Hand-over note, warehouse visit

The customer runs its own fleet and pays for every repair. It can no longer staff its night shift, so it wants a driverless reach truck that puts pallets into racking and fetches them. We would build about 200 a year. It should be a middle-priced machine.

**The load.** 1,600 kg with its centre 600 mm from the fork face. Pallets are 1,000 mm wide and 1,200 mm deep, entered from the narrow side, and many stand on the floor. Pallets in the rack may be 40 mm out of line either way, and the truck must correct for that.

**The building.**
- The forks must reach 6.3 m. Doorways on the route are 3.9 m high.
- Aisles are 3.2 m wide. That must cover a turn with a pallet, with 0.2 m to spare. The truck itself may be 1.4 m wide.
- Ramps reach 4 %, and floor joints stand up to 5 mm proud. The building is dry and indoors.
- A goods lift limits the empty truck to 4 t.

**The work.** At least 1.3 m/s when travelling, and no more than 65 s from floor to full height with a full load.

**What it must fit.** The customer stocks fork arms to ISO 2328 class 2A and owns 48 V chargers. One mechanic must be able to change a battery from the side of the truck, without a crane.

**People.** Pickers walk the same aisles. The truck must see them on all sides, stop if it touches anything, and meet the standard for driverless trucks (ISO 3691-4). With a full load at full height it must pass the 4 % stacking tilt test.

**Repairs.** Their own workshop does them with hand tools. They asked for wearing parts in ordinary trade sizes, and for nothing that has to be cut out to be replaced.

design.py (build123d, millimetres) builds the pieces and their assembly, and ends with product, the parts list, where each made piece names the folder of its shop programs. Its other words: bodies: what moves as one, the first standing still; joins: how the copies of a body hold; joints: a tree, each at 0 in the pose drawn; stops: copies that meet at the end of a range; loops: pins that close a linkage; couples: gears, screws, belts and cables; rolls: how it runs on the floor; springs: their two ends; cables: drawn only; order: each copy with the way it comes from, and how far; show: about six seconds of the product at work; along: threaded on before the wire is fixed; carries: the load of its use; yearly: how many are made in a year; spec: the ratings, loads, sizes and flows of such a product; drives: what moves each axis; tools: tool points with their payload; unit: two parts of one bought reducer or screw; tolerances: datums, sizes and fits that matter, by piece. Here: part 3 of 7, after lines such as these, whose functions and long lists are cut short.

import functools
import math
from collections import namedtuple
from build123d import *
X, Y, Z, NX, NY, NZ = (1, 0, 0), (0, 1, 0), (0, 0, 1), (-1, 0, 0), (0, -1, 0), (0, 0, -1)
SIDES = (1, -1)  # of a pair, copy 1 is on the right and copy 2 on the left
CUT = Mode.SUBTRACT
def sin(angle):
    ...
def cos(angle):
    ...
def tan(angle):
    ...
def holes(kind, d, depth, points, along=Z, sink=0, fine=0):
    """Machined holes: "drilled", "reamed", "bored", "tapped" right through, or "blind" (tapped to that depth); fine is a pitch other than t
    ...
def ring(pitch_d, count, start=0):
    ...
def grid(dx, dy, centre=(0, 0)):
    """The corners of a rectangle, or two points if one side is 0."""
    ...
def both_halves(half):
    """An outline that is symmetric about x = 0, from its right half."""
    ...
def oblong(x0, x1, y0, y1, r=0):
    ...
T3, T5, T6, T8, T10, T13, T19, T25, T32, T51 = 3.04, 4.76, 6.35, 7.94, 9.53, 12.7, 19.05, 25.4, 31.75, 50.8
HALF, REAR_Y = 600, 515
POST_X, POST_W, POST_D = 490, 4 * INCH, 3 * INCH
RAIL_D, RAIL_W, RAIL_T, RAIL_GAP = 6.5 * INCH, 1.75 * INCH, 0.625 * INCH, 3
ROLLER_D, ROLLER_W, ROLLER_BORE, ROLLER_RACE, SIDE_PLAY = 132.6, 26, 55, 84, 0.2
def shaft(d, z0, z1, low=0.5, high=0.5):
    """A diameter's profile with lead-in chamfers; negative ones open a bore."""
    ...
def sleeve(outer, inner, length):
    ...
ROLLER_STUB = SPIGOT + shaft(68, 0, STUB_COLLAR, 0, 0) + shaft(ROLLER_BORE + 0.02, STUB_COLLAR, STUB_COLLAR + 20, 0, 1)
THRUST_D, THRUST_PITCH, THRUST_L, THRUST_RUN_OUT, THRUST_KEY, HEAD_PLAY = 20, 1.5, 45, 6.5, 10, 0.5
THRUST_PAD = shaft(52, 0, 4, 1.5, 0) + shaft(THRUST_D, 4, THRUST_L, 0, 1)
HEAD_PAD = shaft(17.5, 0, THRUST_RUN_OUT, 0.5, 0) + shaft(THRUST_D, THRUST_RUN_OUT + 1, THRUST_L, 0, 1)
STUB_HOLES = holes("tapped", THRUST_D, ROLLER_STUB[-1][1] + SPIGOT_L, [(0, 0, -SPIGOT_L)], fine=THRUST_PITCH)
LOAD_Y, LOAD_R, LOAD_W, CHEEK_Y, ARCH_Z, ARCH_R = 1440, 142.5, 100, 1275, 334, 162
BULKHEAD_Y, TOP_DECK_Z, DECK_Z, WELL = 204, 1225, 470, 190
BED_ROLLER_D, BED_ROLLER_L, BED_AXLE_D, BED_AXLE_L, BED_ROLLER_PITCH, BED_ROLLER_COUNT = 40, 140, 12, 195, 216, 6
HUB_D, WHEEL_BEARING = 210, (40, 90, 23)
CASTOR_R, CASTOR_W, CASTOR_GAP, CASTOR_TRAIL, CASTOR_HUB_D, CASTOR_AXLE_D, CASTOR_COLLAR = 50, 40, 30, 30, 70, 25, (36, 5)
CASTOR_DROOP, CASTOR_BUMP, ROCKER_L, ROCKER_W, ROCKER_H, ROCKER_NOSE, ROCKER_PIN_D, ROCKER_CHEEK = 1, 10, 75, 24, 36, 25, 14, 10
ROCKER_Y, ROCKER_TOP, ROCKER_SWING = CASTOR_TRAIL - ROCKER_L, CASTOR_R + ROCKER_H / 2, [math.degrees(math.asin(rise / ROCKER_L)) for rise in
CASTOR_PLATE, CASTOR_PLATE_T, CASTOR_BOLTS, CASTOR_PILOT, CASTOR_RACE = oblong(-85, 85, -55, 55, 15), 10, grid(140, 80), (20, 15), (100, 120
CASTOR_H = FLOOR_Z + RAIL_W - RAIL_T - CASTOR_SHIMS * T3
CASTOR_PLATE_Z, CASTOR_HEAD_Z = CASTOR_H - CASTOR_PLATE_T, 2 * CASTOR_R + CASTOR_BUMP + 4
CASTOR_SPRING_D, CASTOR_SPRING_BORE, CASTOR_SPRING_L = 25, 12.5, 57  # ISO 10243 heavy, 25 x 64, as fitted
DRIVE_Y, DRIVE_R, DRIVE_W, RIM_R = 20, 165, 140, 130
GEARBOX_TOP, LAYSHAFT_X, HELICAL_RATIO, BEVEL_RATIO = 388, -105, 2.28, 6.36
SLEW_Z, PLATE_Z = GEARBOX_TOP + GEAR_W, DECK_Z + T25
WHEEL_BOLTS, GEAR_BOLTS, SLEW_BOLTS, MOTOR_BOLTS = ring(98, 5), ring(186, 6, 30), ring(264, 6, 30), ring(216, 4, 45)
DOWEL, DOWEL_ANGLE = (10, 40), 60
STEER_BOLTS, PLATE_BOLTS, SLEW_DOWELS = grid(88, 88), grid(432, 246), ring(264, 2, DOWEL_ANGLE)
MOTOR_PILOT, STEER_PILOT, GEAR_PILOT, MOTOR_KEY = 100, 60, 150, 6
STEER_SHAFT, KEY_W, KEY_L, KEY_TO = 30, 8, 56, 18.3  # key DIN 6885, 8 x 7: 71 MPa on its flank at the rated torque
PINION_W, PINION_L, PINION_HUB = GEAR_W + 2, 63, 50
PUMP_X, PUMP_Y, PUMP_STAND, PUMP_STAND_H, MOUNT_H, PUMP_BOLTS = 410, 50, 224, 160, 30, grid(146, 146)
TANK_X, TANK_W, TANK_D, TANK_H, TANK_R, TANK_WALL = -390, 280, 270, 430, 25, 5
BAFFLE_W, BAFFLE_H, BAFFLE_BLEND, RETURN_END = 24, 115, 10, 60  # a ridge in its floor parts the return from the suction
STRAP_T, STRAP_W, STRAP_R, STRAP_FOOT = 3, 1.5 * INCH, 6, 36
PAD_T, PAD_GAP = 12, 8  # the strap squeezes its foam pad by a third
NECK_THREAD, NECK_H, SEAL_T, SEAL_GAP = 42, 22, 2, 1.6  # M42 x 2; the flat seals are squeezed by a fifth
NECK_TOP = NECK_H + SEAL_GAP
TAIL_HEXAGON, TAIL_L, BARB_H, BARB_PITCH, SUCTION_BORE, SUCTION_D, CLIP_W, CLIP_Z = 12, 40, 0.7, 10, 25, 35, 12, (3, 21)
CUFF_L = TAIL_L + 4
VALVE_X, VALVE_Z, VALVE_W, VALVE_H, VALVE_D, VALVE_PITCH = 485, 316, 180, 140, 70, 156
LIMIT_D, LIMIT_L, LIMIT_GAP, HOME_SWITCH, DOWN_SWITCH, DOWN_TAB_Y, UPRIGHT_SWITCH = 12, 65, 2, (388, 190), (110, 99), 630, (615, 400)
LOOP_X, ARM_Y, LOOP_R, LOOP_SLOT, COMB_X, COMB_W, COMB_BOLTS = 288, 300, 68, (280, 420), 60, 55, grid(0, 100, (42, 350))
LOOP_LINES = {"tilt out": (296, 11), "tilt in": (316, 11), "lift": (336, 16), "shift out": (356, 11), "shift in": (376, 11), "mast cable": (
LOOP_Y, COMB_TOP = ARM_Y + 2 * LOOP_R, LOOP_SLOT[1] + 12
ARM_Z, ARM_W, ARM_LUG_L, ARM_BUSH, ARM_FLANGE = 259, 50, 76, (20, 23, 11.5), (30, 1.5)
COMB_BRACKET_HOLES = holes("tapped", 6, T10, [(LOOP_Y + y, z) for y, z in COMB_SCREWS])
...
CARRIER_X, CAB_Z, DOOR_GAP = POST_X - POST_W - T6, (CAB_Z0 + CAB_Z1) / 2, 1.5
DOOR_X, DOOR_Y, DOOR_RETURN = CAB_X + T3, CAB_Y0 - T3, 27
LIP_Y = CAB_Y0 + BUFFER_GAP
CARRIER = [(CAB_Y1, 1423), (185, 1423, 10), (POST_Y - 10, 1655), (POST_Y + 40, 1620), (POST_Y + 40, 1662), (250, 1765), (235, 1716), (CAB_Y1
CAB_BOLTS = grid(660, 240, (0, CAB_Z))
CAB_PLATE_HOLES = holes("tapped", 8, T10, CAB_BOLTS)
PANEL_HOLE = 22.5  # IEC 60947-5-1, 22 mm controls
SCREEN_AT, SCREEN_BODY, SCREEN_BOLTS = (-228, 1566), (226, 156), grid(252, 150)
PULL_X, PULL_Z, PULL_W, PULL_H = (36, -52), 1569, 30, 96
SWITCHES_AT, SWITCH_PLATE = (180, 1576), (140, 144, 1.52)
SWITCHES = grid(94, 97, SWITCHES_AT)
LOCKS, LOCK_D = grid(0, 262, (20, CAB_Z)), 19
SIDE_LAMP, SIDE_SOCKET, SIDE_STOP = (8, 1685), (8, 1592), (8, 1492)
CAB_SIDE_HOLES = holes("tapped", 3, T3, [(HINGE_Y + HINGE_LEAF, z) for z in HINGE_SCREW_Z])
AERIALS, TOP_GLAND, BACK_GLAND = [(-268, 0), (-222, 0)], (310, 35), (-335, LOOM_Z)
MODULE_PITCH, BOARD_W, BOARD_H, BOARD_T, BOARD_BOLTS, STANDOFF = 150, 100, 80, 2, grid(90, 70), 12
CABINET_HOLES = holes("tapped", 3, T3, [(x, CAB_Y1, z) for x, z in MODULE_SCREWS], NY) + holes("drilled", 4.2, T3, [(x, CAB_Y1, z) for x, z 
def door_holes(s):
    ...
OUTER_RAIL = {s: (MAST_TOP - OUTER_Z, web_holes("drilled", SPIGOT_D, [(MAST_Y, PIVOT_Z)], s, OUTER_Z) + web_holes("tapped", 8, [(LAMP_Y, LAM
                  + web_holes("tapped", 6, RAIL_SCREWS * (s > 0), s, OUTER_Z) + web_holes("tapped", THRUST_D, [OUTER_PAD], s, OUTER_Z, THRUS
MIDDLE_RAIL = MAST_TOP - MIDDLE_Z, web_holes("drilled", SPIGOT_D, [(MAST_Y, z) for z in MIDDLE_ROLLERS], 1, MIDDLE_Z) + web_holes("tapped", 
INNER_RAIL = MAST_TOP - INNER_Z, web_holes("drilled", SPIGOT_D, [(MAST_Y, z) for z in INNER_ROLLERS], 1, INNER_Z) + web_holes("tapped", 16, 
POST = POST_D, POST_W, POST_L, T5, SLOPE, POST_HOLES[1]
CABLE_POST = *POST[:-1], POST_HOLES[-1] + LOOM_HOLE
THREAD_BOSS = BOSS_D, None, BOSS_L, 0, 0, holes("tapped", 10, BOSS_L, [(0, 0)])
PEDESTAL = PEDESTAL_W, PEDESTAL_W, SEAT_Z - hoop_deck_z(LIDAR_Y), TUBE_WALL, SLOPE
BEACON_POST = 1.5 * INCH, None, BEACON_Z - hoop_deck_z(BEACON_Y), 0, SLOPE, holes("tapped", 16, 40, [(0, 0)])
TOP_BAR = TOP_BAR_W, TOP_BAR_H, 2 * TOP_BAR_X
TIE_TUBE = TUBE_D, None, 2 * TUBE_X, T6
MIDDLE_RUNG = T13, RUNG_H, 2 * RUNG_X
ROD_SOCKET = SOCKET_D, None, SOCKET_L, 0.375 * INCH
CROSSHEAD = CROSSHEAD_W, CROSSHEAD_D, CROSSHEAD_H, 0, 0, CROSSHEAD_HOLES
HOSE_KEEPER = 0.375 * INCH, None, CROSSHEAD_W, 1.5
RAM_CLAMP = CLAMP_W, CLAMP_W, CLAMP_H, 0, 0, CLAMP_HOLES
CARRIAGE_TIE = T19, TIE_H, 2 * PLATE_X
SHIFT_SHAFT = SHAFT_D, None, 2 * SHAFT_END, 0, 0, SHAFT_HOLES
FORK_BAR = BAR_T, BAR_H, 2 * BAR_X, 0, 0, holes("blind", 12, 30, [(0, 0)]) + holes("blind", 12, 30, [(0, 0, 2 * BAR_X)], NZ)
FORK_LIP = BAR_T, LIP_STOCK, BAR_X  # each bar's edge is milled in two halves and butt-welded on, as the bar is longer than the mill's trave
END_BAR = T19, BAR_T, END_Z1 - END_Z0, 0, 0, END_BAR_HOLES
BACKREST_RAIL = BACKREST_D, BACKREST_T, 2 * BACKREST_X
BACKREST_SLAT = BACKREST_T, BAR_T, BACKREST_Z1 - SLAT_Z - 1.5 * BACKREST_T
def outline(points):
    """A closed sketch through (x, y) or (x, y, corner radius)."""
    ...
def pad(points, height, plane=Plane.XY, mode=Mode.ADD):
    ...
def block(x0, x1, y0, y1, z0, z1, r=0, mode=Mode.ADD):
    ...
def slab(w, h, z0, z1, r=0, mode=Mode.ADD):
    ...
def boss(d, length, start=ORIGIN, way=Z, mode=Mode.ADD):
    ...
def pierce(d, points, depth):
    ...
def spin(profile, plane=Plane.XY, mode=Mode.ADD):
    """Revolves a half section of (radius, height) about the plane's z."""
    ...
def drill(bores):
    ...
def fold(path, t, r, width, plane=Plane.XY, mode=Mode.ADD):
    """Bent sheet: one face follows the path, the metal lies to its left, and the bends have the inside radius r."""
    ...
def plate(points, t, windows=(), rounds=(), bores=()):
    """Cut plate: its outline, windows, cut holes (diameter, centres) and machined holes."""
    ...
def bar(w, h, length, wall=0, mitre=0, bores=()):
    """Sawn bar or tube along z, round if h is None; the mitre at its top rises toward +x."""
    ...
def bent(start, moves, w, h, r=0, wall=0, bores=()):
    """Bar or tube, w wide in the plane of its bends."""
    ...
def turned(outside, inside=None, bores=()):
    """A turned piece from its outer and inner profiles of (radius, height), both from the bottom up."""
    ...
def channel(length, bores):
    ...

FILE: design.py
def make_comb_bracket():
    return plate(oblong(LOOP_Y - COMB_W - 5, CROSS_Y, 220, COMB_TOP), T10, [oblong(LOOP_Y - 25, LOOP_Y + 25, *LOOP_SLOT, 20)], bores=COMB_BRACKET_HOLES)


def make_hose_comb():
    """One half, of acetal; the two grip each line by half a millimetre."""
    return plate(oblong(0.5, COMB_W, *LOOP_SLOT, 2), T10, rounds=[(7, COMB_BOLTS)] + [(d - 0.5, [(0, z)]) for z, d in LOOP_LINES.values()])


def make_tail_tie():
    return plate(oblong(-CARRIAGE_X, CARRIAGE_X, TAIL_RIB_Z[0] - 8, TAIL_TOP), T25, [PIPE_WAY], [(REACH_WAY, [(REACH_X, REACH_Z)])])


def make_tail_rib():
    root = TAIL_Y + T25
    return plate(both_halves([(CARRIAGE_X, root), (CARRIAGE_X, root + 40), (80, root + TAIL_RIB_D, 60)]), T10)


def make_tail_lug():
    """It stands between the ribs, and is welded to both."""
    return plate(oblong(TAIL_Y + T25 - TILT_Y0, 26, TAIL_RIB_Z[0] + T10 - TILT_Z, TAIL_RIB_Z[1] - TILT_Z), T19, bores=LUG_HOLES)


def make_foot_lug():
    root = OUTER_Z - TILT_Z
    return plate([(-28, root), (45, root), (27, 26, 20), (-28, 26, 20)], T19, bores=LUG_HOLES)


def make_tilt_pin():
    return turned(*TILT_PIN)


def make_pivot_block(stock=0):
    """As cut, its underside and its front have stock on them for milling."""
    x, y = BLOCK_W / 2, BLOCK_H / 2
    return plate([(-x, -y - stock), (x - BLOCK_BEVEL - stock, -y - stock), (x + stock, BLOCK_BEVEL + stock - y), (x + stock, y), (-x, y, 4)], T25, bores=BLOCK_HOLES)


def make_bush():
    with BuildPart() as piece:
        add(turned(*BUSH))
        for floor, beyond in zip(GROOVE_FLOORS, (BUSH_D, 0)):
            spin(oblong(floor, beyond, *GREASE_GROOVE), mode=CUT)
        drill(BUSH_HOLES)
    return piece.part


def make_trunnion():
    return turned(TRUNNION)


def make_roller_stub():
    return turned(ROLLER_STUB, bores=STUB_HOLES)


def socketed(profile):
    """A pad with a hexagon socket in its back."""
    r, floor = THRUST_KEY / 2, THRUST_L - THRUST_KEY
    with BuildPart() as piece:
        add(turned(profile))
        spin([(0, THRUST_L), (r, THRUST_L), (r, floor - 3), (0, floor - 3 - r * tan(31))], mode=CUT)
        hexagon(THRUST_KEY + 0.1, floor, THRUST_L, CUT)
    return piece.part


def make_thrust_pad():
    return socketed(THRUST_PAD)


def make_head_pad():
    return socketed(HEAD_PAD)


# ---------------------------------------------------------------- outer mast


def make_outer_rail(s):
    return channel(*OUTER_RAIL[s])


def make_outer_foot():
    return plate(oblong(-MAST_X, MAST_X, 540, FRONT_Y + 4, 4), T25, bores=OUTER_FOOT_HOLES)


def make_lower_tie():
    with BuildPart() as piece:
        fold(both_halves([(MAST_X, 780), (MAST_X, TIE_Y + T10)]), T10, 15, TIE_H)
        drill(LOWER_TIE_HOLES)
    return piece.part


def make_tie_ear():
    return plate(TIE_EAR, T19, rounds=[(TUBE_D + 0.4, [(TUBE_Y, TUBE_Z)])])


def make_tie_tube():
    return bar(*TIE_TUBE)


def make_tube_cap():
    with BuildPart() as piece:
        boss(TUBE_D - 6, T6)
        boss(7, T6, mode=CUT)  # vent for welding
    return piece.part


def make_switch_tab():
    x, z = DOWN_SWITCH
    return plate([(x - 20, OUTER_Z), (x + 20, OUTER_Z), (x + 20, z + 13, 8), (x - 20, z + 13, 8)], T6, bores=DOWN_TAB_HOLES)


def make_tilt_flag():
    """Its finger covers the limit switch only while the mast stands upright or leans a little back."""
    y, z = UPRIGHT_SWITCH
    return plate([(y - 20, z - 15), (y + 1, z - 15), (y + 1, z + 25, 5), (BACK_Y, z + 25), (BACK_Y, z + 55), (y - 20, z + 55, 10)], T6)


def make_head_plate():
    return plate(HEAD_PLATE, T25, [centred(TOP_BAR_AT, TOP_BAR_W + 0.4, TOP_BAR_H + 0.4)], bores=HEAD_PLATE_HOLES)


def make_top_bar():
    return bar(*TOP_BAR)


def make_top_beam():
    with BuildPart() as piece:
        fold([(BEAM_Y, BEAM_Z1), (BEAM_Y, BEAM_Z0), (BEAM_EDGE, BEAM_Z0)], T10, BEAM_BEND, 2 * MAST_X, Plane.YZ.offset(-MAST_X))
        pad(oblong(-BEAM_NOTCH[0], BEAM_NOTCH[0], BEAM_Z0 - 30, BEAM_NOTCH[1], 15), BEAM_EDGE - BEAM_Y, Plane.XZ.offset(-BEAM_EDGE), CUT)
        drill(BEAM_HOLES)
    return piece.part


def make_beam_gusset():
    y, z = BEAM_Y + T10, BEAM_Z0 + T10
    return plate([(y, z + 115), (y, z + BEAM_BEND), (y + BEAM_BEND, z), (BEAM_EDGE - 4, z), (BEAM_EDGE - 4, z + 10), (y + 10, z + 115)], T10)


def make_saddle(s):
    """Guards a lift cylinder and leads the hoses; the right one has the longer arm."""
    tip, back = (165, 515) if s > 0 else (230, 530)
    return plate([(tip, SADDLE_EDGE, 10), (tip, back, 10), (325, back, 30), *SADDLE], T19, [oblong(343, 373, 585, 640, 10)])


def make_clamp_tab():
    return plate(oblong(RAM_Y - 42, BACK_Y, 0, CLAMP_H), T6, rounds=[(9, grid(CLAMP_PITCH, 0, (RAM_Y, CLAMP_H / 2)))])


def make_cylinder_collar():
    """The middle frame's rungs pass its bevelled corners."""
    with BuildPart() as piece:
        add(bar(*RAM_CLAMP))
        chamfer(piece.edges().filter_by(Axis.Z).group_by(Axis.X)[0], CLAMP_BEVEL)
    return piece.part


def make_hose_guard():
    with BuildPart() as piece:
        fold(HOSE_GUARD, T6, 8, GUARD_H)
        drill(GUARD_HOLES)
    return piece.part


def make_mast_tab():
    return plate([(0, -40), (105, -32, 30), (105, 32, 30), (0, 40)], T6, rounds=[(9, grid(0, 30, (45, 0)))])


# ---------------------------------------------------------------- middle and inner frames


def make_middle_rail():
    return channel(*MIDDLE_RAIL)

def make_middle_foot():
    return plate(both_halves([(250, MIDDLE_FOOT_Y), (265, BACK_Y), (MIDDLE_X, BACK_Y), (MIDDLE_X, FRONT_Y)]), T19)


def make_ram_head():
    flank = [(RAM_X + 32, HEAD_EDGE), (RAM_X + 32, BACK_Y - 22), (MIDDLE_X, BACK_Y - 12)]
    return plate([(CHEEK_X, HEAD_EDGE), *flank, (MIDDLE_X, BACK_Y), (INNER_X + 5, BACK_Y), (INNER_X, BACK_Y - 6), (CHEEK_X, BACK_Y - 6)], T25, bores=RAM_HEAD_HOLES)


def make_rod_socket():
    return bar(*ROD_SOCKET)


def make_head_gusset():
    return plate([(585, HEAD_Z + T25), (BACK_Y, HEAD_Z + T25), (BACK_Y, SHEAVE_Z), (BACK_Y - 15, SHEAVE_Z)], T13)


def make_sheave_cheek():
    edge = [(HEAD_EDGE, HEAD_Z + T25), (BACK_Y - 6, HEAD_Z + T25), (SHEAVE_Y + 38, SHEAVE_Z + 38, 30), (SHEAVE_Y - 38, SHEAVE_Z + 38, 30)]
    return plate(edge, T25, bores=SHEAVE_CHEEK_HOLES)


def make_middle_tie():
    """Welded to the rod sockets, ram heads and sheave cheeks, it takes the moment between chains and cylinders: 1.6 kN m, 58 MPa at its windows."""
    horn = [(CHEEK_X, HEAD_Z), (CHEEK_X, HEAD_Z + 65), (CHEEK_X - 40, HEAD_Z + 65, 10), (CHEEK_X - 85, 3200, 30)]
    edge = both_halves([(MIDDLE_TIE_X, MIDDLE_TIE_Z), (MIDDLE_TIE_X, HEAD_Z), *horn, (80, 3200), (60, 3210)])
    return plate(edge, T19, [centred((s * 125, 3154), 40, 32, 8) for s in SIDES])


def make_middle_rung():
    return bar(*MIDDLE_RUNG)


def make_rung_arm():
    """Mitred at both ends; it slants from the rail's back to the rung, between lift cylinder and chain."""
    rise = T13 / 2 / tan(RUNG_SLANT)
    with BuildPart() as piece:
        pad([(-T13 / 2, -rise), (T13 / 2, rise), (T13 / 2, RUNG_ARM_L + rise), (-T13 / 2, RUNG_ARM_L - rise)], RUNG_H, Plane.XZ.offset(-RUNG_H / 2))
    return piece.part


def make_sheave():
    return turned(*SHEAVE)


def make_sheave_pin():
    return turned(*SHEAVE_PIN)


def make_sheave_spacer():
    return turned(*SHEAVE_SPACER)


def make_pulley_sleeve():
    return turned(*PULLEY_SLEEVE)


def make_pulley_spacer():
    return turned(*PULLEY_SPACER)


def make_hose_pulley():
    return turned(*HOSE_PULLEY)


def make_inner_rail():
    return channel(*INNER_RAIL)


def make_inner_foot():
    return plate(both_halves([(190, 636, 10), (210, BACK_Y), (INNER_X, BACK_Y), (INNER_X, FRONT_Y)]), T25, bores=INNER_FOOT_HOLES)


def make_chain_lug():
    """A main chain lifts the inner frame by it; it is welded behind the rail and the lower rung."""
    x, y, (toe, rung) = SHEAVE_X, CHAIN_LUG_Y, INNER_RUNG[0]
    edge = [(x - 32, rung - T10), (x - 20, y - 17, 8), (x + 7, y - 17, 8), (x + 17, y - 7, 8), (x + 17, BACK_Y), (toe - 2, BACK_Y), (toe - 6, rung - T10)]
    return plate(edge, T25, bores=CHAIN_LUG_HOLES)


def make_inner_head():
    """Open over the roller tracks, so that the fork carriage drops in."""
    web, flange = INNER_X - RAIL_T + 1, BACK_Y + RAIL_T - 1
    return plate(both_halves([(INNER_X, 545, 20), (INNER_X, FRONT_Y), (web, FRONT_Y), (web, flange), (CHEEK_X, flange), (CHEEK_X, 640), (160, 595)]), T19)


def make_inner_tie():
    """Its lower edge follows the middle tie, 10 above it."""
    return plate(both_halves([(62, 3220), (82, 3210), (120, 3210, 5), (120, 3285), (105, 3297), (105, MAST_TOP)]), T13)


def make_inner_rung():
    """Welded between the toes of the rails' back flanges, it passes before the main sheaves and behind the free-lift chains."""
    with BuildPart() as piece:
        fold(INNER_RUNG, T10, 15, INNER_RUNG_H)
    return piece.part


def make_steady():
    """Holds the free-lift cylinder upright. It is welded between the toes of the rails' back flanges, clear of the tracks, and passes between chains and fork carriage."""
    back, toe = BACK_Y - STEADY_D, INNER_X - RAIL_W
    edge = both_halves([(90, back, 10), (125, BACK_Y + 9, 20), (toe, BACK_Y + 9), (toe, BACK_Y + RAIL_T), (toe - 8, BACK_Y + 30), (64, BACK_Y + 30, 4), (64, BACK_Y, 3)])
    return plate(edge, T25, bores=STEADY_HOLES)


def make_crosshead():
    return bar(*CROSSHEAD)


def make_cross_pin():
    return turned(*CROSS_PIN)


def make_pulley_plate():
    return plate(PULLEY_PLATE, T6, rounds=[(11, [TOP_PULLEY]), (7, HOSE_KEEPERS)])


def make_hose_keeper():
    return bar(*HOSE_KEEPER)


def make_pulley_axle():
    return turned(*PULLEY_AXLE)


# ---------------------------------------------------------------- fork carriage, shifter and backrest


def make_roller_plate():
    return plate(ROLLER_PLATE, T25, bores=ROLLER_PLATE_HOLES)


def make_anchor_plate():
    y = FREE_Y + SHEAVE_R
    return plate(both_halves([(22, y + 8), (62, y - 27), (PLATE_X, y - 27), (PLATE_X, 900)]), T25, bores=ANCHOR_PLATE_HOLES)


def make_carriage_tie():
    return bar(*CARRIAGE_TIE)


def make_shift_shaft():
    return bar(*SHIFT_SHAFT)


def make_shaft_cap():
    with BuildPart() as piece:
        boss(66, T6)
        boss(13.5, T6, mode=CUT)
    return piece.part


def make_shift_lug():
    return plate([(832, BAR_Z0 + 20, 25), (BAR_Y, BAR_Z0 + 20), (BAR_Y, BAR_Z1 + 19), (832, BAR_Z1 + 19, 25)], T25, bores=SHIFT_LUG_HOLES)


def make_fork_bar():
    return bar(*FORK_BAR)


def make_fork_lip():
    """Lip and notches to ISO 2328 class 2. Its foot is as thick as the bar, and bevelled for two flush welds that lie clear of the hooks."""
    face, top = BAR_T / 2, LIP_STOCK / 2
    with BuildPart() as piece:
        add(bar(*FORK_LIP))
        chamfer(piece.edges().filter_by(Axis.Z).group_by(Axis.Y)[0], LIP_BEVEL)
        pad([(face - LIP_W, top), (face - LIP_W - LIP_H * tan(LIP_SLOPE), top - LIP_H, LIP_R), (-face, top - LIP_H), (-face, top)], BAR_X, mode=CUT)
        for z in NOTCHES:
            block(-face, face, top - LIP_H, top, z - NOTCH_W / 2, z + NOTCH_W / 2, mode=CUT)
    return piece.part


def make_end_bar():
    return bar(*END_BAR)


def make_backrest_frame():
    return bent(BACKREST_START, BACKREST_MOVES, BACKREST_T, BACKREST_D, bores=BACKREST_HOLES)


def make_backrest_rail():
    return bar(*BACKREST_RAIL)


def make_backrest_slat():
    return bar(*BACKREST_SLAT)


def make_backrest_rib():
    return plate([(BAR_Y, BACKREST_Z0), (BAR_Y, 1042), (BAR_Y - 14, 1042), (BAR_Y - 52, BACKREST_Z0)], T10)


def make_eye_bracket():
    """A shelf beside the end bar; it is the same fore and aft, to fit both sides."""
    x, y, z = SIDE_EYE
    middle = BAR_Y + BAR_T / 2
    half = y + EYE_L / 2 - middle
    with BuildPart() as piece:
        fold([(BACKREST_X, BACKREST_Z0), (BACKREST_X, z - T5), (x + EYE_WIDTH / 2 + 2, z - T5)], T5, 5, 2 * half, Plane.XZ.offset(-middle - half))
        pad([(middle + dy, *rest) for dy, *rest in both_halves([(half, z - 2 * T5), (half, z + 22, 5), (BAR_T / 2, z + 45, 15), (BAR_T / 2, BACKREST_Z0 - 7, 8)])], HALF, Plane.YZ, Mode.INTERSECT)
        for height in EYE_BOLTS:
            boss(9, T5, (BACKREST_X, middle, height), X, CUT)
        drill(SIDE_EYE_HOLES)
    return piece.part


def make_heel_bracket():
    _, y, z = HEEL_EYE
    with BuildPart() as piece:
        fold([(FORK_Y, BAR_Z0 + 50), (FORK_Y, z), (y + EYE_L / 2, z)], T5, 5, 40, Plane.YZ.offset(-20))
        drill(HEEL_EYE_HOLES)
    return piece.part


# ---------------------------------------------------------------- hoop and cabinet


def make_post():
    return bar(*POST)


def make_cable_post():
    return bar(*CABLE_POST)


def make_thread_boss():
    return bar(*THREAD_BOSS)


def make_hoop_shoe():
    return plate(oblong(POST_X - POST_W, POST_X, -SHOE_L, POST_D / cos(SLOPE)), T13, bores=SHOE_HOLES)


def make_hoop_gusset():
    return plate(HOOP_GUSSET, T6, rounds=[(22, [(305, 1812)]), (11, [GUSSET_BOLT])])


def make_cabinet_carrier():
    return plate(CARRIER, T6)


def make_cabinet_plate():
    return plate(oblong(-CARRIER_X, CARRIER_X, CARRIER[0][1], CARRIER[-1][1]), T10, [oblong(-360, 360, 1472, 1665, 15)], bores=CAB_PLATE_HOLES)


def make_hoop():
    return bent((HOOP_X, HOOP_END, 0), HOOP_MOVES, HOOP_W, HOOP_H, 2 * T5, T5, HOOP_HOLES)


def make_hoop_deck():
    with BuildPart() as piece:
        block(-HOOP_X - 22, HOOP_X + 22, HOOP_FRONT - 22, 200, 0, T5, HOOP_R + 22)
        block(-2 * HOOP_X, 2 * HOOP_X, HOOP_DECK_Y, 200, 0, T5, mode=CUT)
        for d, x, y in ((30, 0, LIDAR_Y), (16, BEACON_X, BEACON_Y)):
            boss(d, T5, (x, HOOP_PLANE.to_local_coords(Vector(x, y, hoop_deck_z(y))).Y), mode=CUT)
    return piece.part


def make_pedestal():
    return bar(*PEDESTAL)


def make_beacon_post():
    return bar(*BEACON_POST)


def make_lidar_seat():
    return plate(oblong(-SEAT_W / 2, SEAT_W / 2, -SEAT_D / 2, SEAT_D / 2, 8), T19, rounds=[(30, [(0, 0)])], bores=SEAT_HOLES)


def make_sensor_yoke():
    x, front, tip = SEAT_W / 2, -SEAT_D / 2 - 1, 92
    with BuildPart() as piece:
        fold(both_halves([(x, tip), (x, front)]), T3, 4, YOKE_H)
        pad([(2 * front, 0), (tip, 0, 20), (tip, 44, 20), (-15, 44), (-15, YOKE_H), (2 * front, YOKE_H)], 2 * SEAT_W, Plane.YZ.offset(-SEAT_W), Mode.INTERSECT)
        for y in (*YOKE_BOLTS, tip - 18):
            boss(6.6, 2 * SEAT_W, (-SEAT_W, y, SEAT_Z + T19 / 2 - YOKE_Z), X, CUT)
        block(-SEAT_W, 0, 45, tip, 0, YOKE_H, mode=CUT)  # the left arm is short
        boss(16, T3, (25, front, 34), NY, CUT)
    return piece.part


def make_camera_visor():
    with BuildPart() as piece:
        fold([(VISOR_D / 2, -24), (VISOR_D / 2, 0), (-VISOR_D / 2, 0), (-VISOR_D / 2, -24)], T3, 4, VISOR_L, Plane.YZ.offset(-SEAT_W / 2 - T3 - VISOR_L))
        pierce(5.5, [(x, y, -T3) for x, y in grid(120, 0, (CAMERA_X, 0))], T3)
    return piece.part


def make_cabinet():
    path = [(LIP_Y, CAB_Z0 + CAB_LIP), (LIP_Y, CAB_Z0), (CAB_Y1, CAB_Z0), (CAB_Y1, CAB_Z1), (LIP_Y, CAB_Z1), (LIP_Y, CAB_Z1 - CAB_LIP)]
    with BuildPart() as piece:
        fold(path, T3, 3, 2 * (CAB_X - T3), Plane.YZ.offset(T3 - CAB_X))
        pierce(PANEL_HOLE, [(*p, CAB_Z1 - T3) for p in (*AERIALS, TOP_GLAND)], T3)
        for d, (x, z) in [(PANEL_HOLE, BACK_GLAND)] + [(9, p) for p in CAB_BOLTS]:
            boss(d, T3, (x, CAB_Y1, z), NY, CUT)
        drill(CABINET_HOLES)
    return piece.part


def make_cabinet_side():
    return plate(oblong(CAB_Y0 + 4, CAB_Y1, CAB_Z0, CAB_Z1, 6), T3, rounds=[(PANEL_HOLE, [SIDE_LAMP, SIDE_SOCKET, SIDE_STOP])], bores=CAB_SIDE_HOLES)


def centred(centre, w, h, r=0):
    return oblong(centre[0] - w / 2, centre[0] + w / 2, centre[1] - h / 2, centre[1] + h / 2, r)


def door(s, windows, rounds):
    """Folded back at the hinges, over the cabinet's side."""
    with BuildPart() as piece:
        fold([(s * DOOR_X, T3 - DOOR_RETURN), (s * DOOR_X, T3), (s * DOOR_GAP, T3)][::s], T3, 3, CAB_Z1 - CAB_Z0, Plane.XZ.offset(-CAB_Z1))
        for window in windows:
            pad(window, T3, mode=CUT)
        for d, centres in rounds:
            pierce(d, centres, T3)
        drill(door_holes(s))
    return piece.part


def make_switch_door():
    return door(1, [centred((PULL_X[0], PULL_Z), PULL_W, PULL_H)], [(PANEL_HOLE, SWITCHES), (LOCK_D + 0.3, LOCKS)])


def make_screen_door():
    windows = [centred((PULL_X[1], PULL_Z), PULL_W, PULL_H), centred(SCREEN_AT, SCREEN_BODY[0] + 1, SCREEN_BODY[1] + 1, 2)]
    return door(-1, windows, [(4.5, [(SCREEN_AT[0] + x, SCREEN_AT[1] + z) for x, z in SCREEN_BOLTS])])


def make_door_rebate():
    """On the screen door, behind the edge of the locked one."""
    return plate(oblong(-24, 14, CAB_Z - 90, CAB_Z + 90, 3), T3)


def make_switch_plate():
    return plate(centred(SWITCHES_AT, *SWITCH_PLATE[:2], 4), SWITCH_PLATE[2], rounds=[(PANEL_HOLE, SWITCHES)])


def make_lamp_board():
    return plate(centred((0, 0), BOARD_W, BOARD_H), BOARD_T, rounds=[(3.2, BOARD_BOLTS)])


# ---------------------------------------------------------------- standard parts

KEY_SIZE = {3: 2.5, 4: 3, 5: 4, 6: 5, 8: 6, 10: 8, 12: 10, 16: 14}
SPANNER = {6: 10, 8: 13, 10: 16, 12: 18, 16: 24}
WASHER_T = 1.6


def hexagon(across_flats, z0, z1, mode=Mode.ADD):
    pad(ring(across_flats / cos(30), 6), z1 - z0, Plane.XY.offset(z0), mode)


@functools.cache
def cap_screw(d, length):
    head = {3: 5.5, 4: 7, 5: 8.5, **SPANNER}[d]
    with BuildPart() as piece:
        spin([(0, -length), *shaft(d, -length, 0, 0.5, 0), *shaft(head, 0, d, 0, d / 10), (0, d)])
        hexagon(KEY_SIZE[d], 0.45 * d, d, CUT)
    return piece.part


@functools.cache
def button_screw(d, length):
    head, key = {3: (5.7, 2), 4: (7.6, 2.5), 5: (9.5, 3), 6: (10.5, 4), 8: (14, 5)}[d]
    with BuildPart() as piece:
        spin([(0, -length), *shaft(d, -length, 0, 0.5, 0), (head / 2, 0), (head / 2, 0.1 * d), (0.42 * head, 0.32 * d), (0.27 * head, 0.55 * d), (0, 0.55 * d)])
        hexagon(key, 0.2 * d, d, CUT)
    return piece.part


@functools.cache
def sunk_screw(d, length):
    with BuildPart() as piece:
        spin([(0, -length), *shaft(d, -length, -0.62 * d, 0.8, 0), (1.12 * d, 0), (0, 0)])
        hexagon({10: 6, 12: 8}[d], -0.44 * d, 0, CUT)
    return piece.part


@functools.cache
def hex_bolt(d, length):
    with BuildPart() as piece:
        spin([(0, -length), *shaft(d, -length, 0, 0.6, 0), (0, 0)])
        hexagon(SPANNER[d], 0, {6: 4, 8: 5.3, 10: 6.4, 12: 7.5}[d])
    return piece.part


@functools.cache
def lock_nut(d):
    height = {6: 5.2, 10: 8.4, 16: 14.8}[d]
    with BuildPart() as piece:
        hexagon(SPANNER[d], 0, height)
        boss(0.88 * SPANNER[d], height + 0.3 * d)
        boss(d, 2 * d, mode=CUT)
    return piece.part


@functools.cache
def bearing_ring(size, outer):
    bore, outside, width = size
    r = bore / 2 + 0.2 * (outside - bore) + 0.03 * outer
    race = [(r, 0), (r, width / 2 - 3), (r + 3, width / 2), (r, width / 2 + 3), (r, width)]
    return turned(shaft(outside, 0, width), race) if outer else turned(race, shaft(bore, 0, width, -0.5, -0.5))


def make_washer():
    return turned(shaft(12, 0, WASHER_T, 0, 0), shaft(6.4, 0, WASHER_T, 0, 0))


def make_dowel():
    return turned(shaft(DOWEL[0], 0, DOWEL[1], 1, 1))


def make_grease_nipple():
    with BuildPart() as piece:
        spin([(0, -5.5), *shaft(6, -5.5, 0, 0.5, 0), (3, 3), (2.3, 6), (3.25, 8), (2, 10), (0, 10)])
        hexagon(7, 0, 3)
    return piece.part


def make_reach_buffer():
    return turned(shaft(6, -10, 0, 0.5, 0) + shaft(20, 0, BUFFER_L, 0, 2))


def make_arm_bush():
    (bore, d, length), (flange, t) = ARM_BUSH, ARM_FLANGE
    return turned(shaft(flange, 0, t, 0, 0) + shaft(d + 0.04, t, length, 0), shaft(bore, 0, length, -0.5, -0.3))


def make_roller_hub():
    r = ROLLER_RACE / 2
    return turned([(r, 0), (r, 6), (r + 4, 6), (r + 4, 20), (r, 20), (r, ROLLER_W)], shaft(ROLLER_BORE, 0, ROLLER_W, -1, -1))


def make_roller():
    r = ROLLER_RACE / 2 + 0.04
    return turned(shaft(ROLLER_D, 0, ROLLER_W, 2, 2), [(r, 0), (r, 5.95), (r + 4, 5.95), (r + 4, 20.05), (r, 20.05), (r, ROLLER_W)])


def make_counter_nut():
    with BuildPart() as piece:
        hexagon(SPANNER[16], 0, 14.8)
        boss(16, 14.8, mode=CUT)
    return piece.part


def make_chain_anchor():
    with BuildPart() as piece:
        spin([(0, -50), *shaft(16, -50, ANCHOR_RISE, 1, 0), (0, ANCHOR_RISE)])
        slab(30, 20, ANCHOR_RISE, ANCHOR_TOP, 3)
    return piece.part


# ---------------------------------------------------------------- bought drive units


def make_load_tyre():
    return turned(shaft(2 * LOAD_R, 0, LOAD_W, 6, 6), shaft(HUB_D, 0, LOAD_W, 0, 0))


def castor_race(play):
    r, low, middle = CASTOR_RACE[0] / 2 - play, CASTOR_PLATE_Z - CASTOR_RACE[2], CASTOR_PLATE_Z - CASTOR_RACE[2] / 2
    return [(r, low), (r, middle - 3), (r + 3, middle), (r, middle + 3), (r, CASTOR_PLATE_Z - play), (0, CASTOR_PLATE_Z - play)]


def on_rocker(along, swing):
    """The y and z of a point on the rocker's back, that far behind its pin."""
    return (ROCKER_Y + along * cos(swing) - ROCKER_H / 2 * sin(swing), CASTOR_R + along * sin(swing) + ROCKER_H / 2 * cos(swing))


def make_castor_plate():
    (pilot, rise), (_, d, depth) = CASTOR_PILOT, CASTOR_RACE
    with BuildPart() as piece:
        pad(CASTOR_PLATE, CASTOR_PLATE_T, Plane.XY.offset(CASTOR_PLATE_Z))
        spin([(0, CASTOR_H), *shaft(pilot - 0.3, CASTOR_H, CASTOR_H + rise, 0, 1), (0, CASTOR_H + rise)])
        spin([*castor_race(0)[:-1], (d / 2, CASTOR_PLATE_Z), (d / 2, CASTOR_PLATE_Z - depth)])
        pierce(11, [(*p, CASTOR_PLATE_Z) for p in CASTOR_BOLTS], CASTOR_PLATE_T)
    return piece.part


def make_castor_head():
    """Its forked leg holds the rocker's pin and stops its nose; the post between the wheels takes the load at the end of the travel."""
    (droop, bump), half, slot = ROCKER_SWING, ROCKER_W / 2 + ROCKER_CHEEK, ROCKER_W + 0.2
    nose, heel, sole = ROCKER_Y - ROCKER_NOSE, ROCKER_Y + ROCKER_H / 2, CASTOR_R - ROCKER_H / 2
    roof, post = [on_rocker(along, droop) for along in (-2 * ROCKER_NOSE, -10)], [on_rocker(ROCKER_L + s * ROCKER_W / 2, bump) for s in SIDES]
    with BuildPart() as piece:
        race = castor_race(0.03)
        spin([(0, CASTOR_HEAD_Z), (race[0][0], CASTOR_HEAD_Z), *race])
        pad([(heel, CASTOR_HEAD_Z), (heel, sole, 12), (nose, sole, 18), (nose, ROCKER_TOP + 18, 10), (ROCKER_Y + 2, CASTOR_HEAD_Z)], 2 * half, Plane.YZ.offset(-half))
        pad([(roof[0][0], 0), *roof, (roof[1][0], ROCKER_TOP + 6), (0, ROCKER_TOP + 6), (0, 0)], slot, Plane.YZ.offset(-slot / 2), CUT)
        boss(ROCKER_PIN_D - 0.06, slot, (-slot / 2, ROCKER_Y, CASTOR_R), X)
        pad(post + [(y, CASTOR_HEAD_Z) for y, _ in post[::-1]], ROCKER_W, Plane.YZ.offset(-ROCKER_W / 2))
        boss(CASTOR_SPRING_D + 2, CASTOR_SPRING_L, (0, 0, ROCKER_TOP), mode=CUT)
    return piece.part


def make_castor_rocker():
    """With the wheels' axle, and a spigot for the spring."""
    (collar, t), inner, outer = CASTOR_COLLAR, CASTOR_GAP / 2 - 0.05, CASTOR_GAP / 2 + CASTOR_W + 0.05
    half_axle = [(0, 0), *shaft(collar - 4, 0, inner, 0, 0), *shaft(CASTOR_AXLE_D - 0.06, inner, outer - t, 0, 0), *shaft(collar, outer - t, outer - 1, 0), (0, outer - 1)]
    with BuildPart() as piece:
        nose, tail, sole = ROCKER_Y - ROCKER_NOSE, CASTOR_TRAIL + ROCKER_H / 2, ROCKER_TOP - ROCKER_H
        pad([(nose, sole, 18), (tail, sole, 18), (tail, ROCKER_TOP, 4), (nose, ROCKER_TOP, 4)], ROCKER_W, Plane.YZ.offset(-ROCKER_W / 2))
        for s in SIDES:
            spin(half_axle, Plane(origin=(0, CASTOR_TRAIL, CASTOR_R), z_dir=(s, 0, 0)))
        boss(CASTOR_SPRING_BORE - 0.5, 6, (0, 0, ROCKER_TOP))
        boss(ROCKER_PIN_D, ROCKER_W, (-ROCKER_W / 2, ROCKER_Y, CASTOR_R), X, CUT)
    return piece.part


def make_castor_spring():
    return turned(shaft(CASTOR_SPRING_D, 0, CASTOR_SPRING_L, 0, 0), shaft(CASTOR_SPRING_BORE, 0, CASTOR_SPRING_L, 0, 0))


def make_castor_hub():
    collar, t = CASTOR_COLLAR
    return turned(shaft(CASTOR_HUB_D, 0, CASTOR_W, 0, 0), shaft(CASTOR_AXLE_D, 0, CASTOR_W - t, 0, 0) + shaft(collar + 2, CASTOR_W - t, CASTOR_W, 0, 0))


def make_castor_tyre():
    return turned(shaft(2 * CASTOR_R, 0, CASTOR_W, 3, 3), shaft(CASTOR_HUB_D, 0, CASTOR_W, 0, 0))

def make_bed_axle():
    end, shoulder = BED_AXLE_L / 2, BED_ROLLER_L / 2 - 10
    return turned(shaft(BED_AXLE_D, -end, -shoulder, 0.5, 0) + shaft(BED_AXLE_D + 4, -shoulder, shoulder, 0, 0) + shaft(BED_AXLE_D, shoulder, end, 0))


def make_bed_roller():
    end, shoulder = BED_ROLLER_L / 2, BED_ROLLER_L / 2 - 9.95
    return turned(shaft(BED_ROLLER_D, -end, end, 1, 1), shaft(BED_AXLE_D + 0.06, -end, -shoulder, 0, 0) + shaft(BED_ROLLER_D - 5, -shoulder, shoulder, 0, 0) + shaft(BED_AXLE_D + 0.06, shoulder, end, 0, 0))


def make_drive_tyre():
    return turned(shaft(2 * DRIVE_R, -DRIVE_W / 2, DRIVE_W / 2, 8, 8), shaft(2 * RIM_R, -DRIVE_W / 2, DRIVE_W / 2, 0, 0))


def make_drive_rim():
    half = DRIVE_W / 2
    with BuildPart() as piece:
        spin([(30.03, -20), (RIM_R - 18, -20), (RIM_R - 12, -half), (RIM_R, -half), (RIM_R, half), (RIM_R - 12, half), (RIM_R - 18, 0), (30.03, 0)])
        pierce(13, [(*p, -20) for p in WHEEL_BOLTS], 20)
    return piece.part


GEAR_CASE, HELICAL_Z = GEARBOX_TOP - DRIVE_R, (182, 205)  # above the wheel's axle
GEARBOX_THREADS = holes("tapped", 10, 16, [(*p, GEAR_CASE) for p in GEAR_BOLTS], NZ)
HUB_THREADS = holes("tapped", 12, 20, [(*p, -20) for p in WHEEL_BOLTS], NZ)


def make_gearbox_case():
    with BuildPart() as piece:
        boss(224, 50, (0, 0, GEAR_CASE - 50))
        boss(156, 50, (LAYSHAFT_X, 0, GEAR_CASE - 50))
        boss(GEAR_PILOT - 0.06, 8, (0, 0, GEAR_CASE))
        block(-140, -76, -55, 55, 0, GEAR_CASE - 50, 12)
        spin([(0, -142), *shaft(220, -142, -76, 8, 3), (0, -76)], Plane.YZ)
        for d, x in ((68, 0), (150, LAYSHAFT_X)):
            boss(d, HELICAL_Z[1] - HELICAL_Z[0] + 0.2, (x, 0, HELICAL_Z[0] - 0.1), mode=CUT)
        boss(30.06, 40, (0, 0, HELICAL_Z[1]), mode=CUT)
        boss(30.06, HELICAL_Z[0], (LAYSHAFT_X, 0, 0), mode=CUT)
        spin([(0, -131.1), (103, -131.1), (103, -86), (30.03, -86), (30.03, -70), (0, -70)], Plane.YZ, CUT)
        drill(GEARBOX_THREADS)
    return piece.part


def make_gearbox_input():
    with BuildPart() as piece:
        add(turned(shaft(64, *HELICAL_Z) + shaft(30, HELICAL_Z[1], 265, 0), [(0, HELICAL_Z[0]), (0, 235), (10, 235), (10, 265)]))
        block(0, 12.8, -MOTOR_KEY / 2, MOTOR_KEY / 2, 237, 265, mode=CUT)
    return piece.part


def make_gearbox_layshaft():
    return turned([(11, 70), (15, 98), (15, HELICAL_Z[0])] + shaft(145.6, *HELICAL_Z))


def make_gearbox_hub():
    return turned([(100, -131), (100, -120.6), (70, -116.6), (30, -116.6), (30, -89), (36, -89), (36, -86.1), (30, -86.1), (30, -40), (65, -40), (65, -20), (30, -20), (30, -3), (29, -2)], bores=HUB_THREADS)


SLEW_H = DECK_Z - SLEW_Z
SLEW_THREADS = holes("tapped", 12, 24, [(*p, SLEW_H) for p in SLEW_BOLTS], NZ)


def make_slewing_inner():
    with BuildPart() as piece:
        spin([(65, -8), *shaft(GEAR_PILOT - 0.06, -8, 0, 1, 0), (112, 0), (112, 20), (118, 26), (112, 32), (112, 45), (65, 45)])
        pierce(11, GEAR_BOLTS, 45)
        pierce(18, [(*p, 37) for p in GEAR_BOLTS], 8)
    return piece.part


def make_slewing_outer():
    return turned(shaft(290, 7, SLEW_H, 1, 1), [(112.04, 7), (112.04, 20), (118.04, 26), (112.04, 32), (112.04, SLEW_H)],
                  SLEW_THREADS + holes("reamed", DOWEL[0], 18, [(*p, SLEW_H) for p in SLEW_DOWELS], NZ))


def motor_case(d, z0, z1):
    """An open-ventilated AC motor between two slotted end shields."""
    spin([(0, z0), *shaft(d + 8, z0, z0 + 55, 0, 2), *shaft(d, z0 + 55, z1 - 70, 0, 0), *shaft(d + 8, z1 - 70, z1, 2, 5), (0, z1)])
    for z in (z0 + 14, z1 - 55):
        extrude([Rot(0, 0, a) * Pos(0, 0, z) * outline(oblong(d / 2 - 6, d / 2 + 6, -6, 6)) for a in range(0, 360, 20)], 34, dir=Z, mode=CUT)
    block(-50, 50, -d / 2 - 22, -d / 2 + 20, z1 - 115, z1 - 75, 4)


MOTOR_H, BRAKE_H, BRAKE_BOLTS, PUMP_MOTOR_H = 320, 60, ring(145, 3, 90), 310
MOTOR_THREADS = holes("tapped", 8, 14, [(*p, MOTOR_H) for p in BRAKE_BOLTS], NZ)


def make_traction_stator():
    with BuildPart() as piece:
        spin([(0, -8), *shaft(MOTOR_PILOT - 0.05, -8, 0, 1, 0), *shaft(238, 0, 14, 0, 1), (0, 14)])
        motor_case(186, 14, MOTOR_H)
        pierce(11, MOTOR_BOLTS, 14)
        boss(30.06, MOTOR_H + 8, (0, 0, -8), mode=CUT)
        boss(111, MOTOR_H - 79.8, (0, 0, 39.9), mode=CUT)
        drill(MOTOR_THREADS)
    return piece.part


def make_traction_rotor():
    tip = DRIVE_R + 237 - PLATE_Z
    with BuildPart() as piece:
        add(turned(shaft(19.98, tip, tip + 30, 1, 0) + shaft(30, tip + 30, 40, 0, 0) + shaft(110, 40, MOTOR_H - 40) + shaft(30, MOTOR_H - 40, MOTOR_H + 45, 0, 1)))
        block(7, 12.5, 0.01 - MOTOR_KEY / 2, MOTOR_KEY / 2 - 0.01, tip + 2, tip + 27)  # key DIN 6885, 6 x 6 x 25
    return piece.part


def make_brake():
    with BuildPart() as piece:
        spin([(15.1, 0), (84, 0), (84, 10), (80, 10), (80, 18), *shaft(168, 18, BRAKE_H, 0, 2), (30, BRAKE_H), (30, 40), (15.1, 40)])
        pierce(9, BRAKE_BOLTS, BRAKE_H)
    return piece.part


PINION_Z = GEARBOX_TOP - 1
STEER_NOSE = PINION_Z + PINION_L + 2 - PLATE_Z  # the output bearing stands just above the pinion


def make_steering_motor():
    with BuildPart() as piece:
        slab(110, 110, 0, 12, 10)
        spin([(0, STEER_NOSE), *shaft(STEER_PILOT - 0.05, STEER_NOSE, 0, 1, 0), *shaft(90, 0, 110, 0, 0), *shaft(106, 110, 150, 2, 2), *shaft(100, 150, 240, 0, 0), *shaft(106, 240, 290, 2, 6), (0, 290)])
        pierce(9, STEER_BOLTS, 12)
        spin([(0, STEER_NOSE), (17.53, STEER_NOSE), (17.53, 19.9), (35, 19.9), (35, 40.1), (0, 40.1)], mode=CUT)
    return piece.part


STEER_THREADS = holes("tapped", 10, 20, [(0, 0, PINION_Z - PLATE_Z + 0.5)])


def make_steering_shaft():
    end = PINION_Z - PLATE_Z
    with BuildPart() as piece:
        spin([(0, end + 0.5), *shaft(STEER_SHAFT - 0.02, end + 0.5, end + PINION_L, 1, 0), *shaft(35, end + PINION_L, 20, 0, 0), (34, 20), (34, 40), (0, 40)])
        block(8, KEY_TO - 0.3, 0.01 - KEY_W / 2, KEY_W / 2 - 0.01, end + 3, end + 3 + KEY_L)
        drill(STEER_THREADS)
    return piece.part


def make_steering_switch():
    """Counts the ring gear's index holes, as a second channel beside the motor's absolute encoder."""
    with BuildPart() as piece:
        boss(12, PLATE_Z - SLEW_Z - 2, way=NZ)
        hexagon(17, 0, 4)
        boss(11, 18)
    return piece.part


# ---------------------------------------------------------------- bought hydraulics


PUMP_FLANGE_BOLTS = grid(106.4, 0)  # SAE J744 size A, two bolts
PUMP_THREADS = holes("tapped", 10, 18, PUMP_FLANGE_BOLTS)


def make_pump_motor():
    with BuildPart() as piece:
        slab(186, 186, 0, 14, 20)
        motor_case(168, 14, PUMP_MOTOR_H)
        pierce(9, PUMP_BOLTS, 14)
        boss(82.6, 7, mode=CUT)
        drill(PUMP_THREADS)
    return piece.part


def make_gear_pump():
    with BuildPart() as piece:
        spin([(0, -16), *shaft(130, -16, 0, 1, 0), *shaft(82.55, 0, 6, 0, 1), (0, 6)])
        pierce(11, [(*p, -16) for p in PUMP_FLANGE_BOLTS], 16)
        slab(84, 100, -120, -16, 18)
        boss(40, 66, (0, 0, -90), NY)
        hexagon(30, -134, -120)
    return piece.part


MOUNT_THREADS = holes("tapped", 8, 12, [(0, 0, MOUNT_H)], NZ)


def make_rubber_mount():
    return turned(shaft(8, -10, 0, 0.5, 0) + [(20, 0), (20, 3), (17, MOUNT_H / 2), (20, MOUNT_H - 3), (20, MOUNT_H)], bores=MOUNT_THREADS)


def make_tank_neck():
    return turned(shaft(49.9, -TANK_WALL, 0, 1, 0) + shaft(70, 0, 4, 0, 1) + shaft(58, 4, NECK_H, 0, 0), shaft(NECK_THREAD, -TANK_WALL, NECK_H, 0, -1))


def make_neck_seal():
    return turned(shaft(56, 0, SEAL_T, 0, 0), shaft(NECK_THREAD + 0.5, 0, SEAL_T, 0, 0))


def make_tank_pad():
    with BuildPart() as piece:
        slab(TANK_W - 3 * TANK_R, STRAP_W, 0, PAD_T)
    return piece.part


def make_return_filter():
    """Its drop tube ends under the lowest oil level."""
    end = RETURN_END - TANK_H - NECK_TOP
    with BuildPart() as piece:
        spin([(0, end), *shaft(25, end, -170, 1, 0), *shaft(38, -170, -NECK_H, 2, 0), *shaft(NECK_THREAD, -NECK_H, 0, 1, 0), *shaft(84, 0, 50, 0, 0), *shaft(92, 50, 66, 0, 8), (0, 66)])
        boss(30, 60, (0, 0, 28), X)
    return piece.part


def make_filler_cap():
    return turned(shaft(NECK_THREAD, -NECK_H, 0, 1, 0) + shaft(60, 0, 24, 1, 4))


def make_suction_stub():
    """A barbed hose tail that screws into a tank neck."""
    r, end = SUCTION_BORE / 2, TAIL_HEXAGON + TAIL_L
    barbs = [p for z in range(TAIL_HEXAGON + BARB_PITCH, end, BARB_PITCH) for p in ((r, z), (r + BARB_H, z))]
    with BuildPart() as piece:
        add(turned(shaft(NECK_THREAD, -NECK_H, 0, 1, 0) + shaft(58, 0, 3, 0, 0) + [(r, 3), *barbs, (r - 0.5, end)]))
        hexagon(46, 3, TAIL_HEXAGON)
        boss(20, NECK_H + end, (0, 0, -NECK_H), mode=CUT)
    return piece.part


def make_suction_cuff():
    """The suction hose's end, where it is pushed over the barbs."""
    return turned(*sleeve(SUCTION_D, SUCTION_BORE, CUFF_L))


def make_hose_clip():
    r = SUCTION_D / 2 - 0.3  # drawn tight
    with BuildPart() as piece:
        boss(2 * r + 1.6, CLIP_W)
        block(r - 2, r + 10, -9, 9, 0, CLIP_W, 2)
        pad(ring(7 / cos(30), 6), 7, Plane(origin=(r + 5.5, 9, CLIP_W / 2), x_dir=X, z_dir=Y))
        boss(2 * r, CLIP_W, mode=CUT)
    return piece.part


VALVE_PORTS = [VALVE_Z - 60, VALVE_Z - 40] + [z for z, d in LOOP_LINES.values() if d >= HOSE_D]  # reach out and in, then the loop's hoses
PORT_ROWS = (54, 20)  # the ports stand in turn in two rows, 39 apart, which leaves room for a spanner


def make_valve_block():
    with BuildPart() as piece:
        slab(VALVE_W, VALVE_H, 0, VALVE_D, 4)
        for x in (-54, -18, 18, 54):
            for y in (-38, 38):
                boss(33, 55, (x, y, VALVE_D))
        for k, z in enumerate(VALVE_PORTS):
            boss(17, 10, (-VALVE_W / 2, z - VALVE_Z, PORT_ROWS[k % 2]), NX)
        boss(22, 55, (0, 0, VALVE_D))  # lift pressure sensor
        pierce(9, grid(VALVE_PITCH, 0), VALVE_D)
    return piece.part


def make_hose_union():
    with BuildPart() as piece:
        add(turned(shaft(UNION_THREAD, HOSE_END_Z[1] - 10, HOSE_END_Z[0] + 10, 1, 1)))
        hexagon(22, 0, 6)
        boss(8, 100, (0, 0, -50), mode=CUT)
    return piece.part


def make_union_nut():
    with BuildPart() as piece:
        hexagon(22, 0, 6)
        boss(UNION_THREAD, 6, mode=CUT)
    return piece.part


def make_hose_end():
    """Swivel nut and crimped ferrule."""
    with BuildPart() as piece:
        hexagon(19, 0, 16)
        add(turned(shaft(12, 16, 22, 0, 0) + shaft(17, 22, HOSE_END_L, 1, 1)))
        boss(UNION_THREAD, 10, mode=CUT)
        boss(6, HOSE_END_L, mode=CUT)
    return piece.part


def make_beam_grommet():
    return turned(shaft(21, -T10 - 2, -T10, 1, 0) + shaft(16.4, -T10, 0, 0, 0) + shaft(21, 0, 2, 0, 1), shaft(8, -T10 - 2, 2, -1, -1))


def barrel(d, bore, rod, z0, z1, chamber):
    """A cylinder's tube along z; the piston runs between the two heights of the chamber."""
    spin([(0, z0), *shaft(d, z0, z1, 1, 2), (rod / 2 + 0.04, z1), (rod / 2 + 0.04, chamber[1]), (bore / 2, chamber[1]), (bore / 2, chamber[0]), (0, chamber[0])])


def piston_rod(bore, rod, z0, piston, z1):
    return shaft(bore - 0.08, z0, z0 + piston, 0, 0) + shaft(rod, z0 + piston, z1, 0, 1)


def eye(z, toward):
    boss(44, EYE_W, (-EYE_W / 2, 0, z), X)
    block(-EYE_W / 2, EYE_W / 2, -16, 16, *sorted((z, z + toward)))
    boss(PIN_D + 0.02, EYE_W, (-EYE_W / 2, 0, z), X, CUT)


def make_reach_barrel():
    """Both ports lie at the cap end. The first opens behind the piston; the second, by the transfer pipe, in the gland."""
    cap, gland, chamber, mouth = 24, 24 + REACH_BARREL, (36, 60 + REACH), 20.5
    with BuildPart() as piece:
        barrel(60, 50, 30, cap, gland, chamber)
        eye(0, 26)  # both eyes have spherical bearings
        block(26, REACH_PORT_X, -13, 13, cap, REACH_PORTS[1] + 14)
        block(26, TRANSFER_X + 10, -11, 11, chamber[1] - 2, gland - 2)
        boss(TRANSFER_D, chamber[1] - REACH_PORTS[1], (TRANSFER_X, 0, REACH_PORTS[1]))
        for inlet, cross, end in zip(REACH_PORTS, (chamber[0] - 5, chamber[1] + 10), chamber):
            for x0, x1, z in ((TRANSFER_X - 4, REACH_PORT_X, inlet), (mouth - 4, TRANSFER_X + 4, cross)):
                boss(TRANSFER_BORE + 0.5, x1 - x0, (x0, 0, z), X, CUT)
            for x, z in ((TRANSFER_X, inlet), (mouth, end)):
                boss(TRANSFER_BORE, abs(z - cross), (x, 0, min(z, cross)), mode=CUT)
    return piece.part


def make_reach_rod():
    with BuildPart() as piece:
        add(turned(piston_rod(50, 30, 36, 24, REACH_Y1 - REACH_Y0 - 22)))
        eye(REACH_Y1 - REACH_Y0, -26)
    return piece.part


def make_tilt_barrel():
    with BuildPart() as piece:
        barrel(75, 63, 30, 32, 205, (48, 172))
        eye(0, 34)
        block(-20, 20, -58, -34, 60, 170)  # holding valve and position sensor
    return piece.part


def make_tilt_rod():
    with BuildPart() as piece:
        add(turned(piston_rod(63, 30, 80, 30, TILT_Y1 - TILT_Y0 - 26)))
        eye(TILT_Y1 - TILT_Y0, -30)
    return piece.part


RAM_PISTON = RAM_TOP - OUTER_Z - 110 - MAIN_LIFT
RAM_THREADS = holes("tapped", 12, 26, [(0, 0, HEAD_Z - OUTER_Z)], NZ)
FOOT_THREADS = holes("tapped", 12, 26, [(0, 0)])


def make_lift_barrel():
    with BuildPart() as piece:
        barrel(RAM_D, 45, RAM_ROD, 0, RAM_TOP - OUTER_Z, (RAM_PISTON, RAM_PISTON + 50 + MAIN_LIFT))
        boss(38, RAM_PISTON - 50, (0, 0, 50), mode=CUT)
        drill(FOOT_THREADS)
    return piece.part


def make_lift_rod():
    return turned(piston_rod(45, RAM_ROD, RAM_PISTON, 50, HEAD_Z - OUTER_Z), bores=RAM_THREADS)


FREE_PISTON = FREE_TOP - INNER_Z - 130 - FREE_LIFT / 2
PAD_THREADS = holes("tapped", 10, 20, [(x, BACK_Y - FREE_Y, STEADY_Z + T25 / 2 - INNER_Z) for x in STEADY_BOLTS], Y)
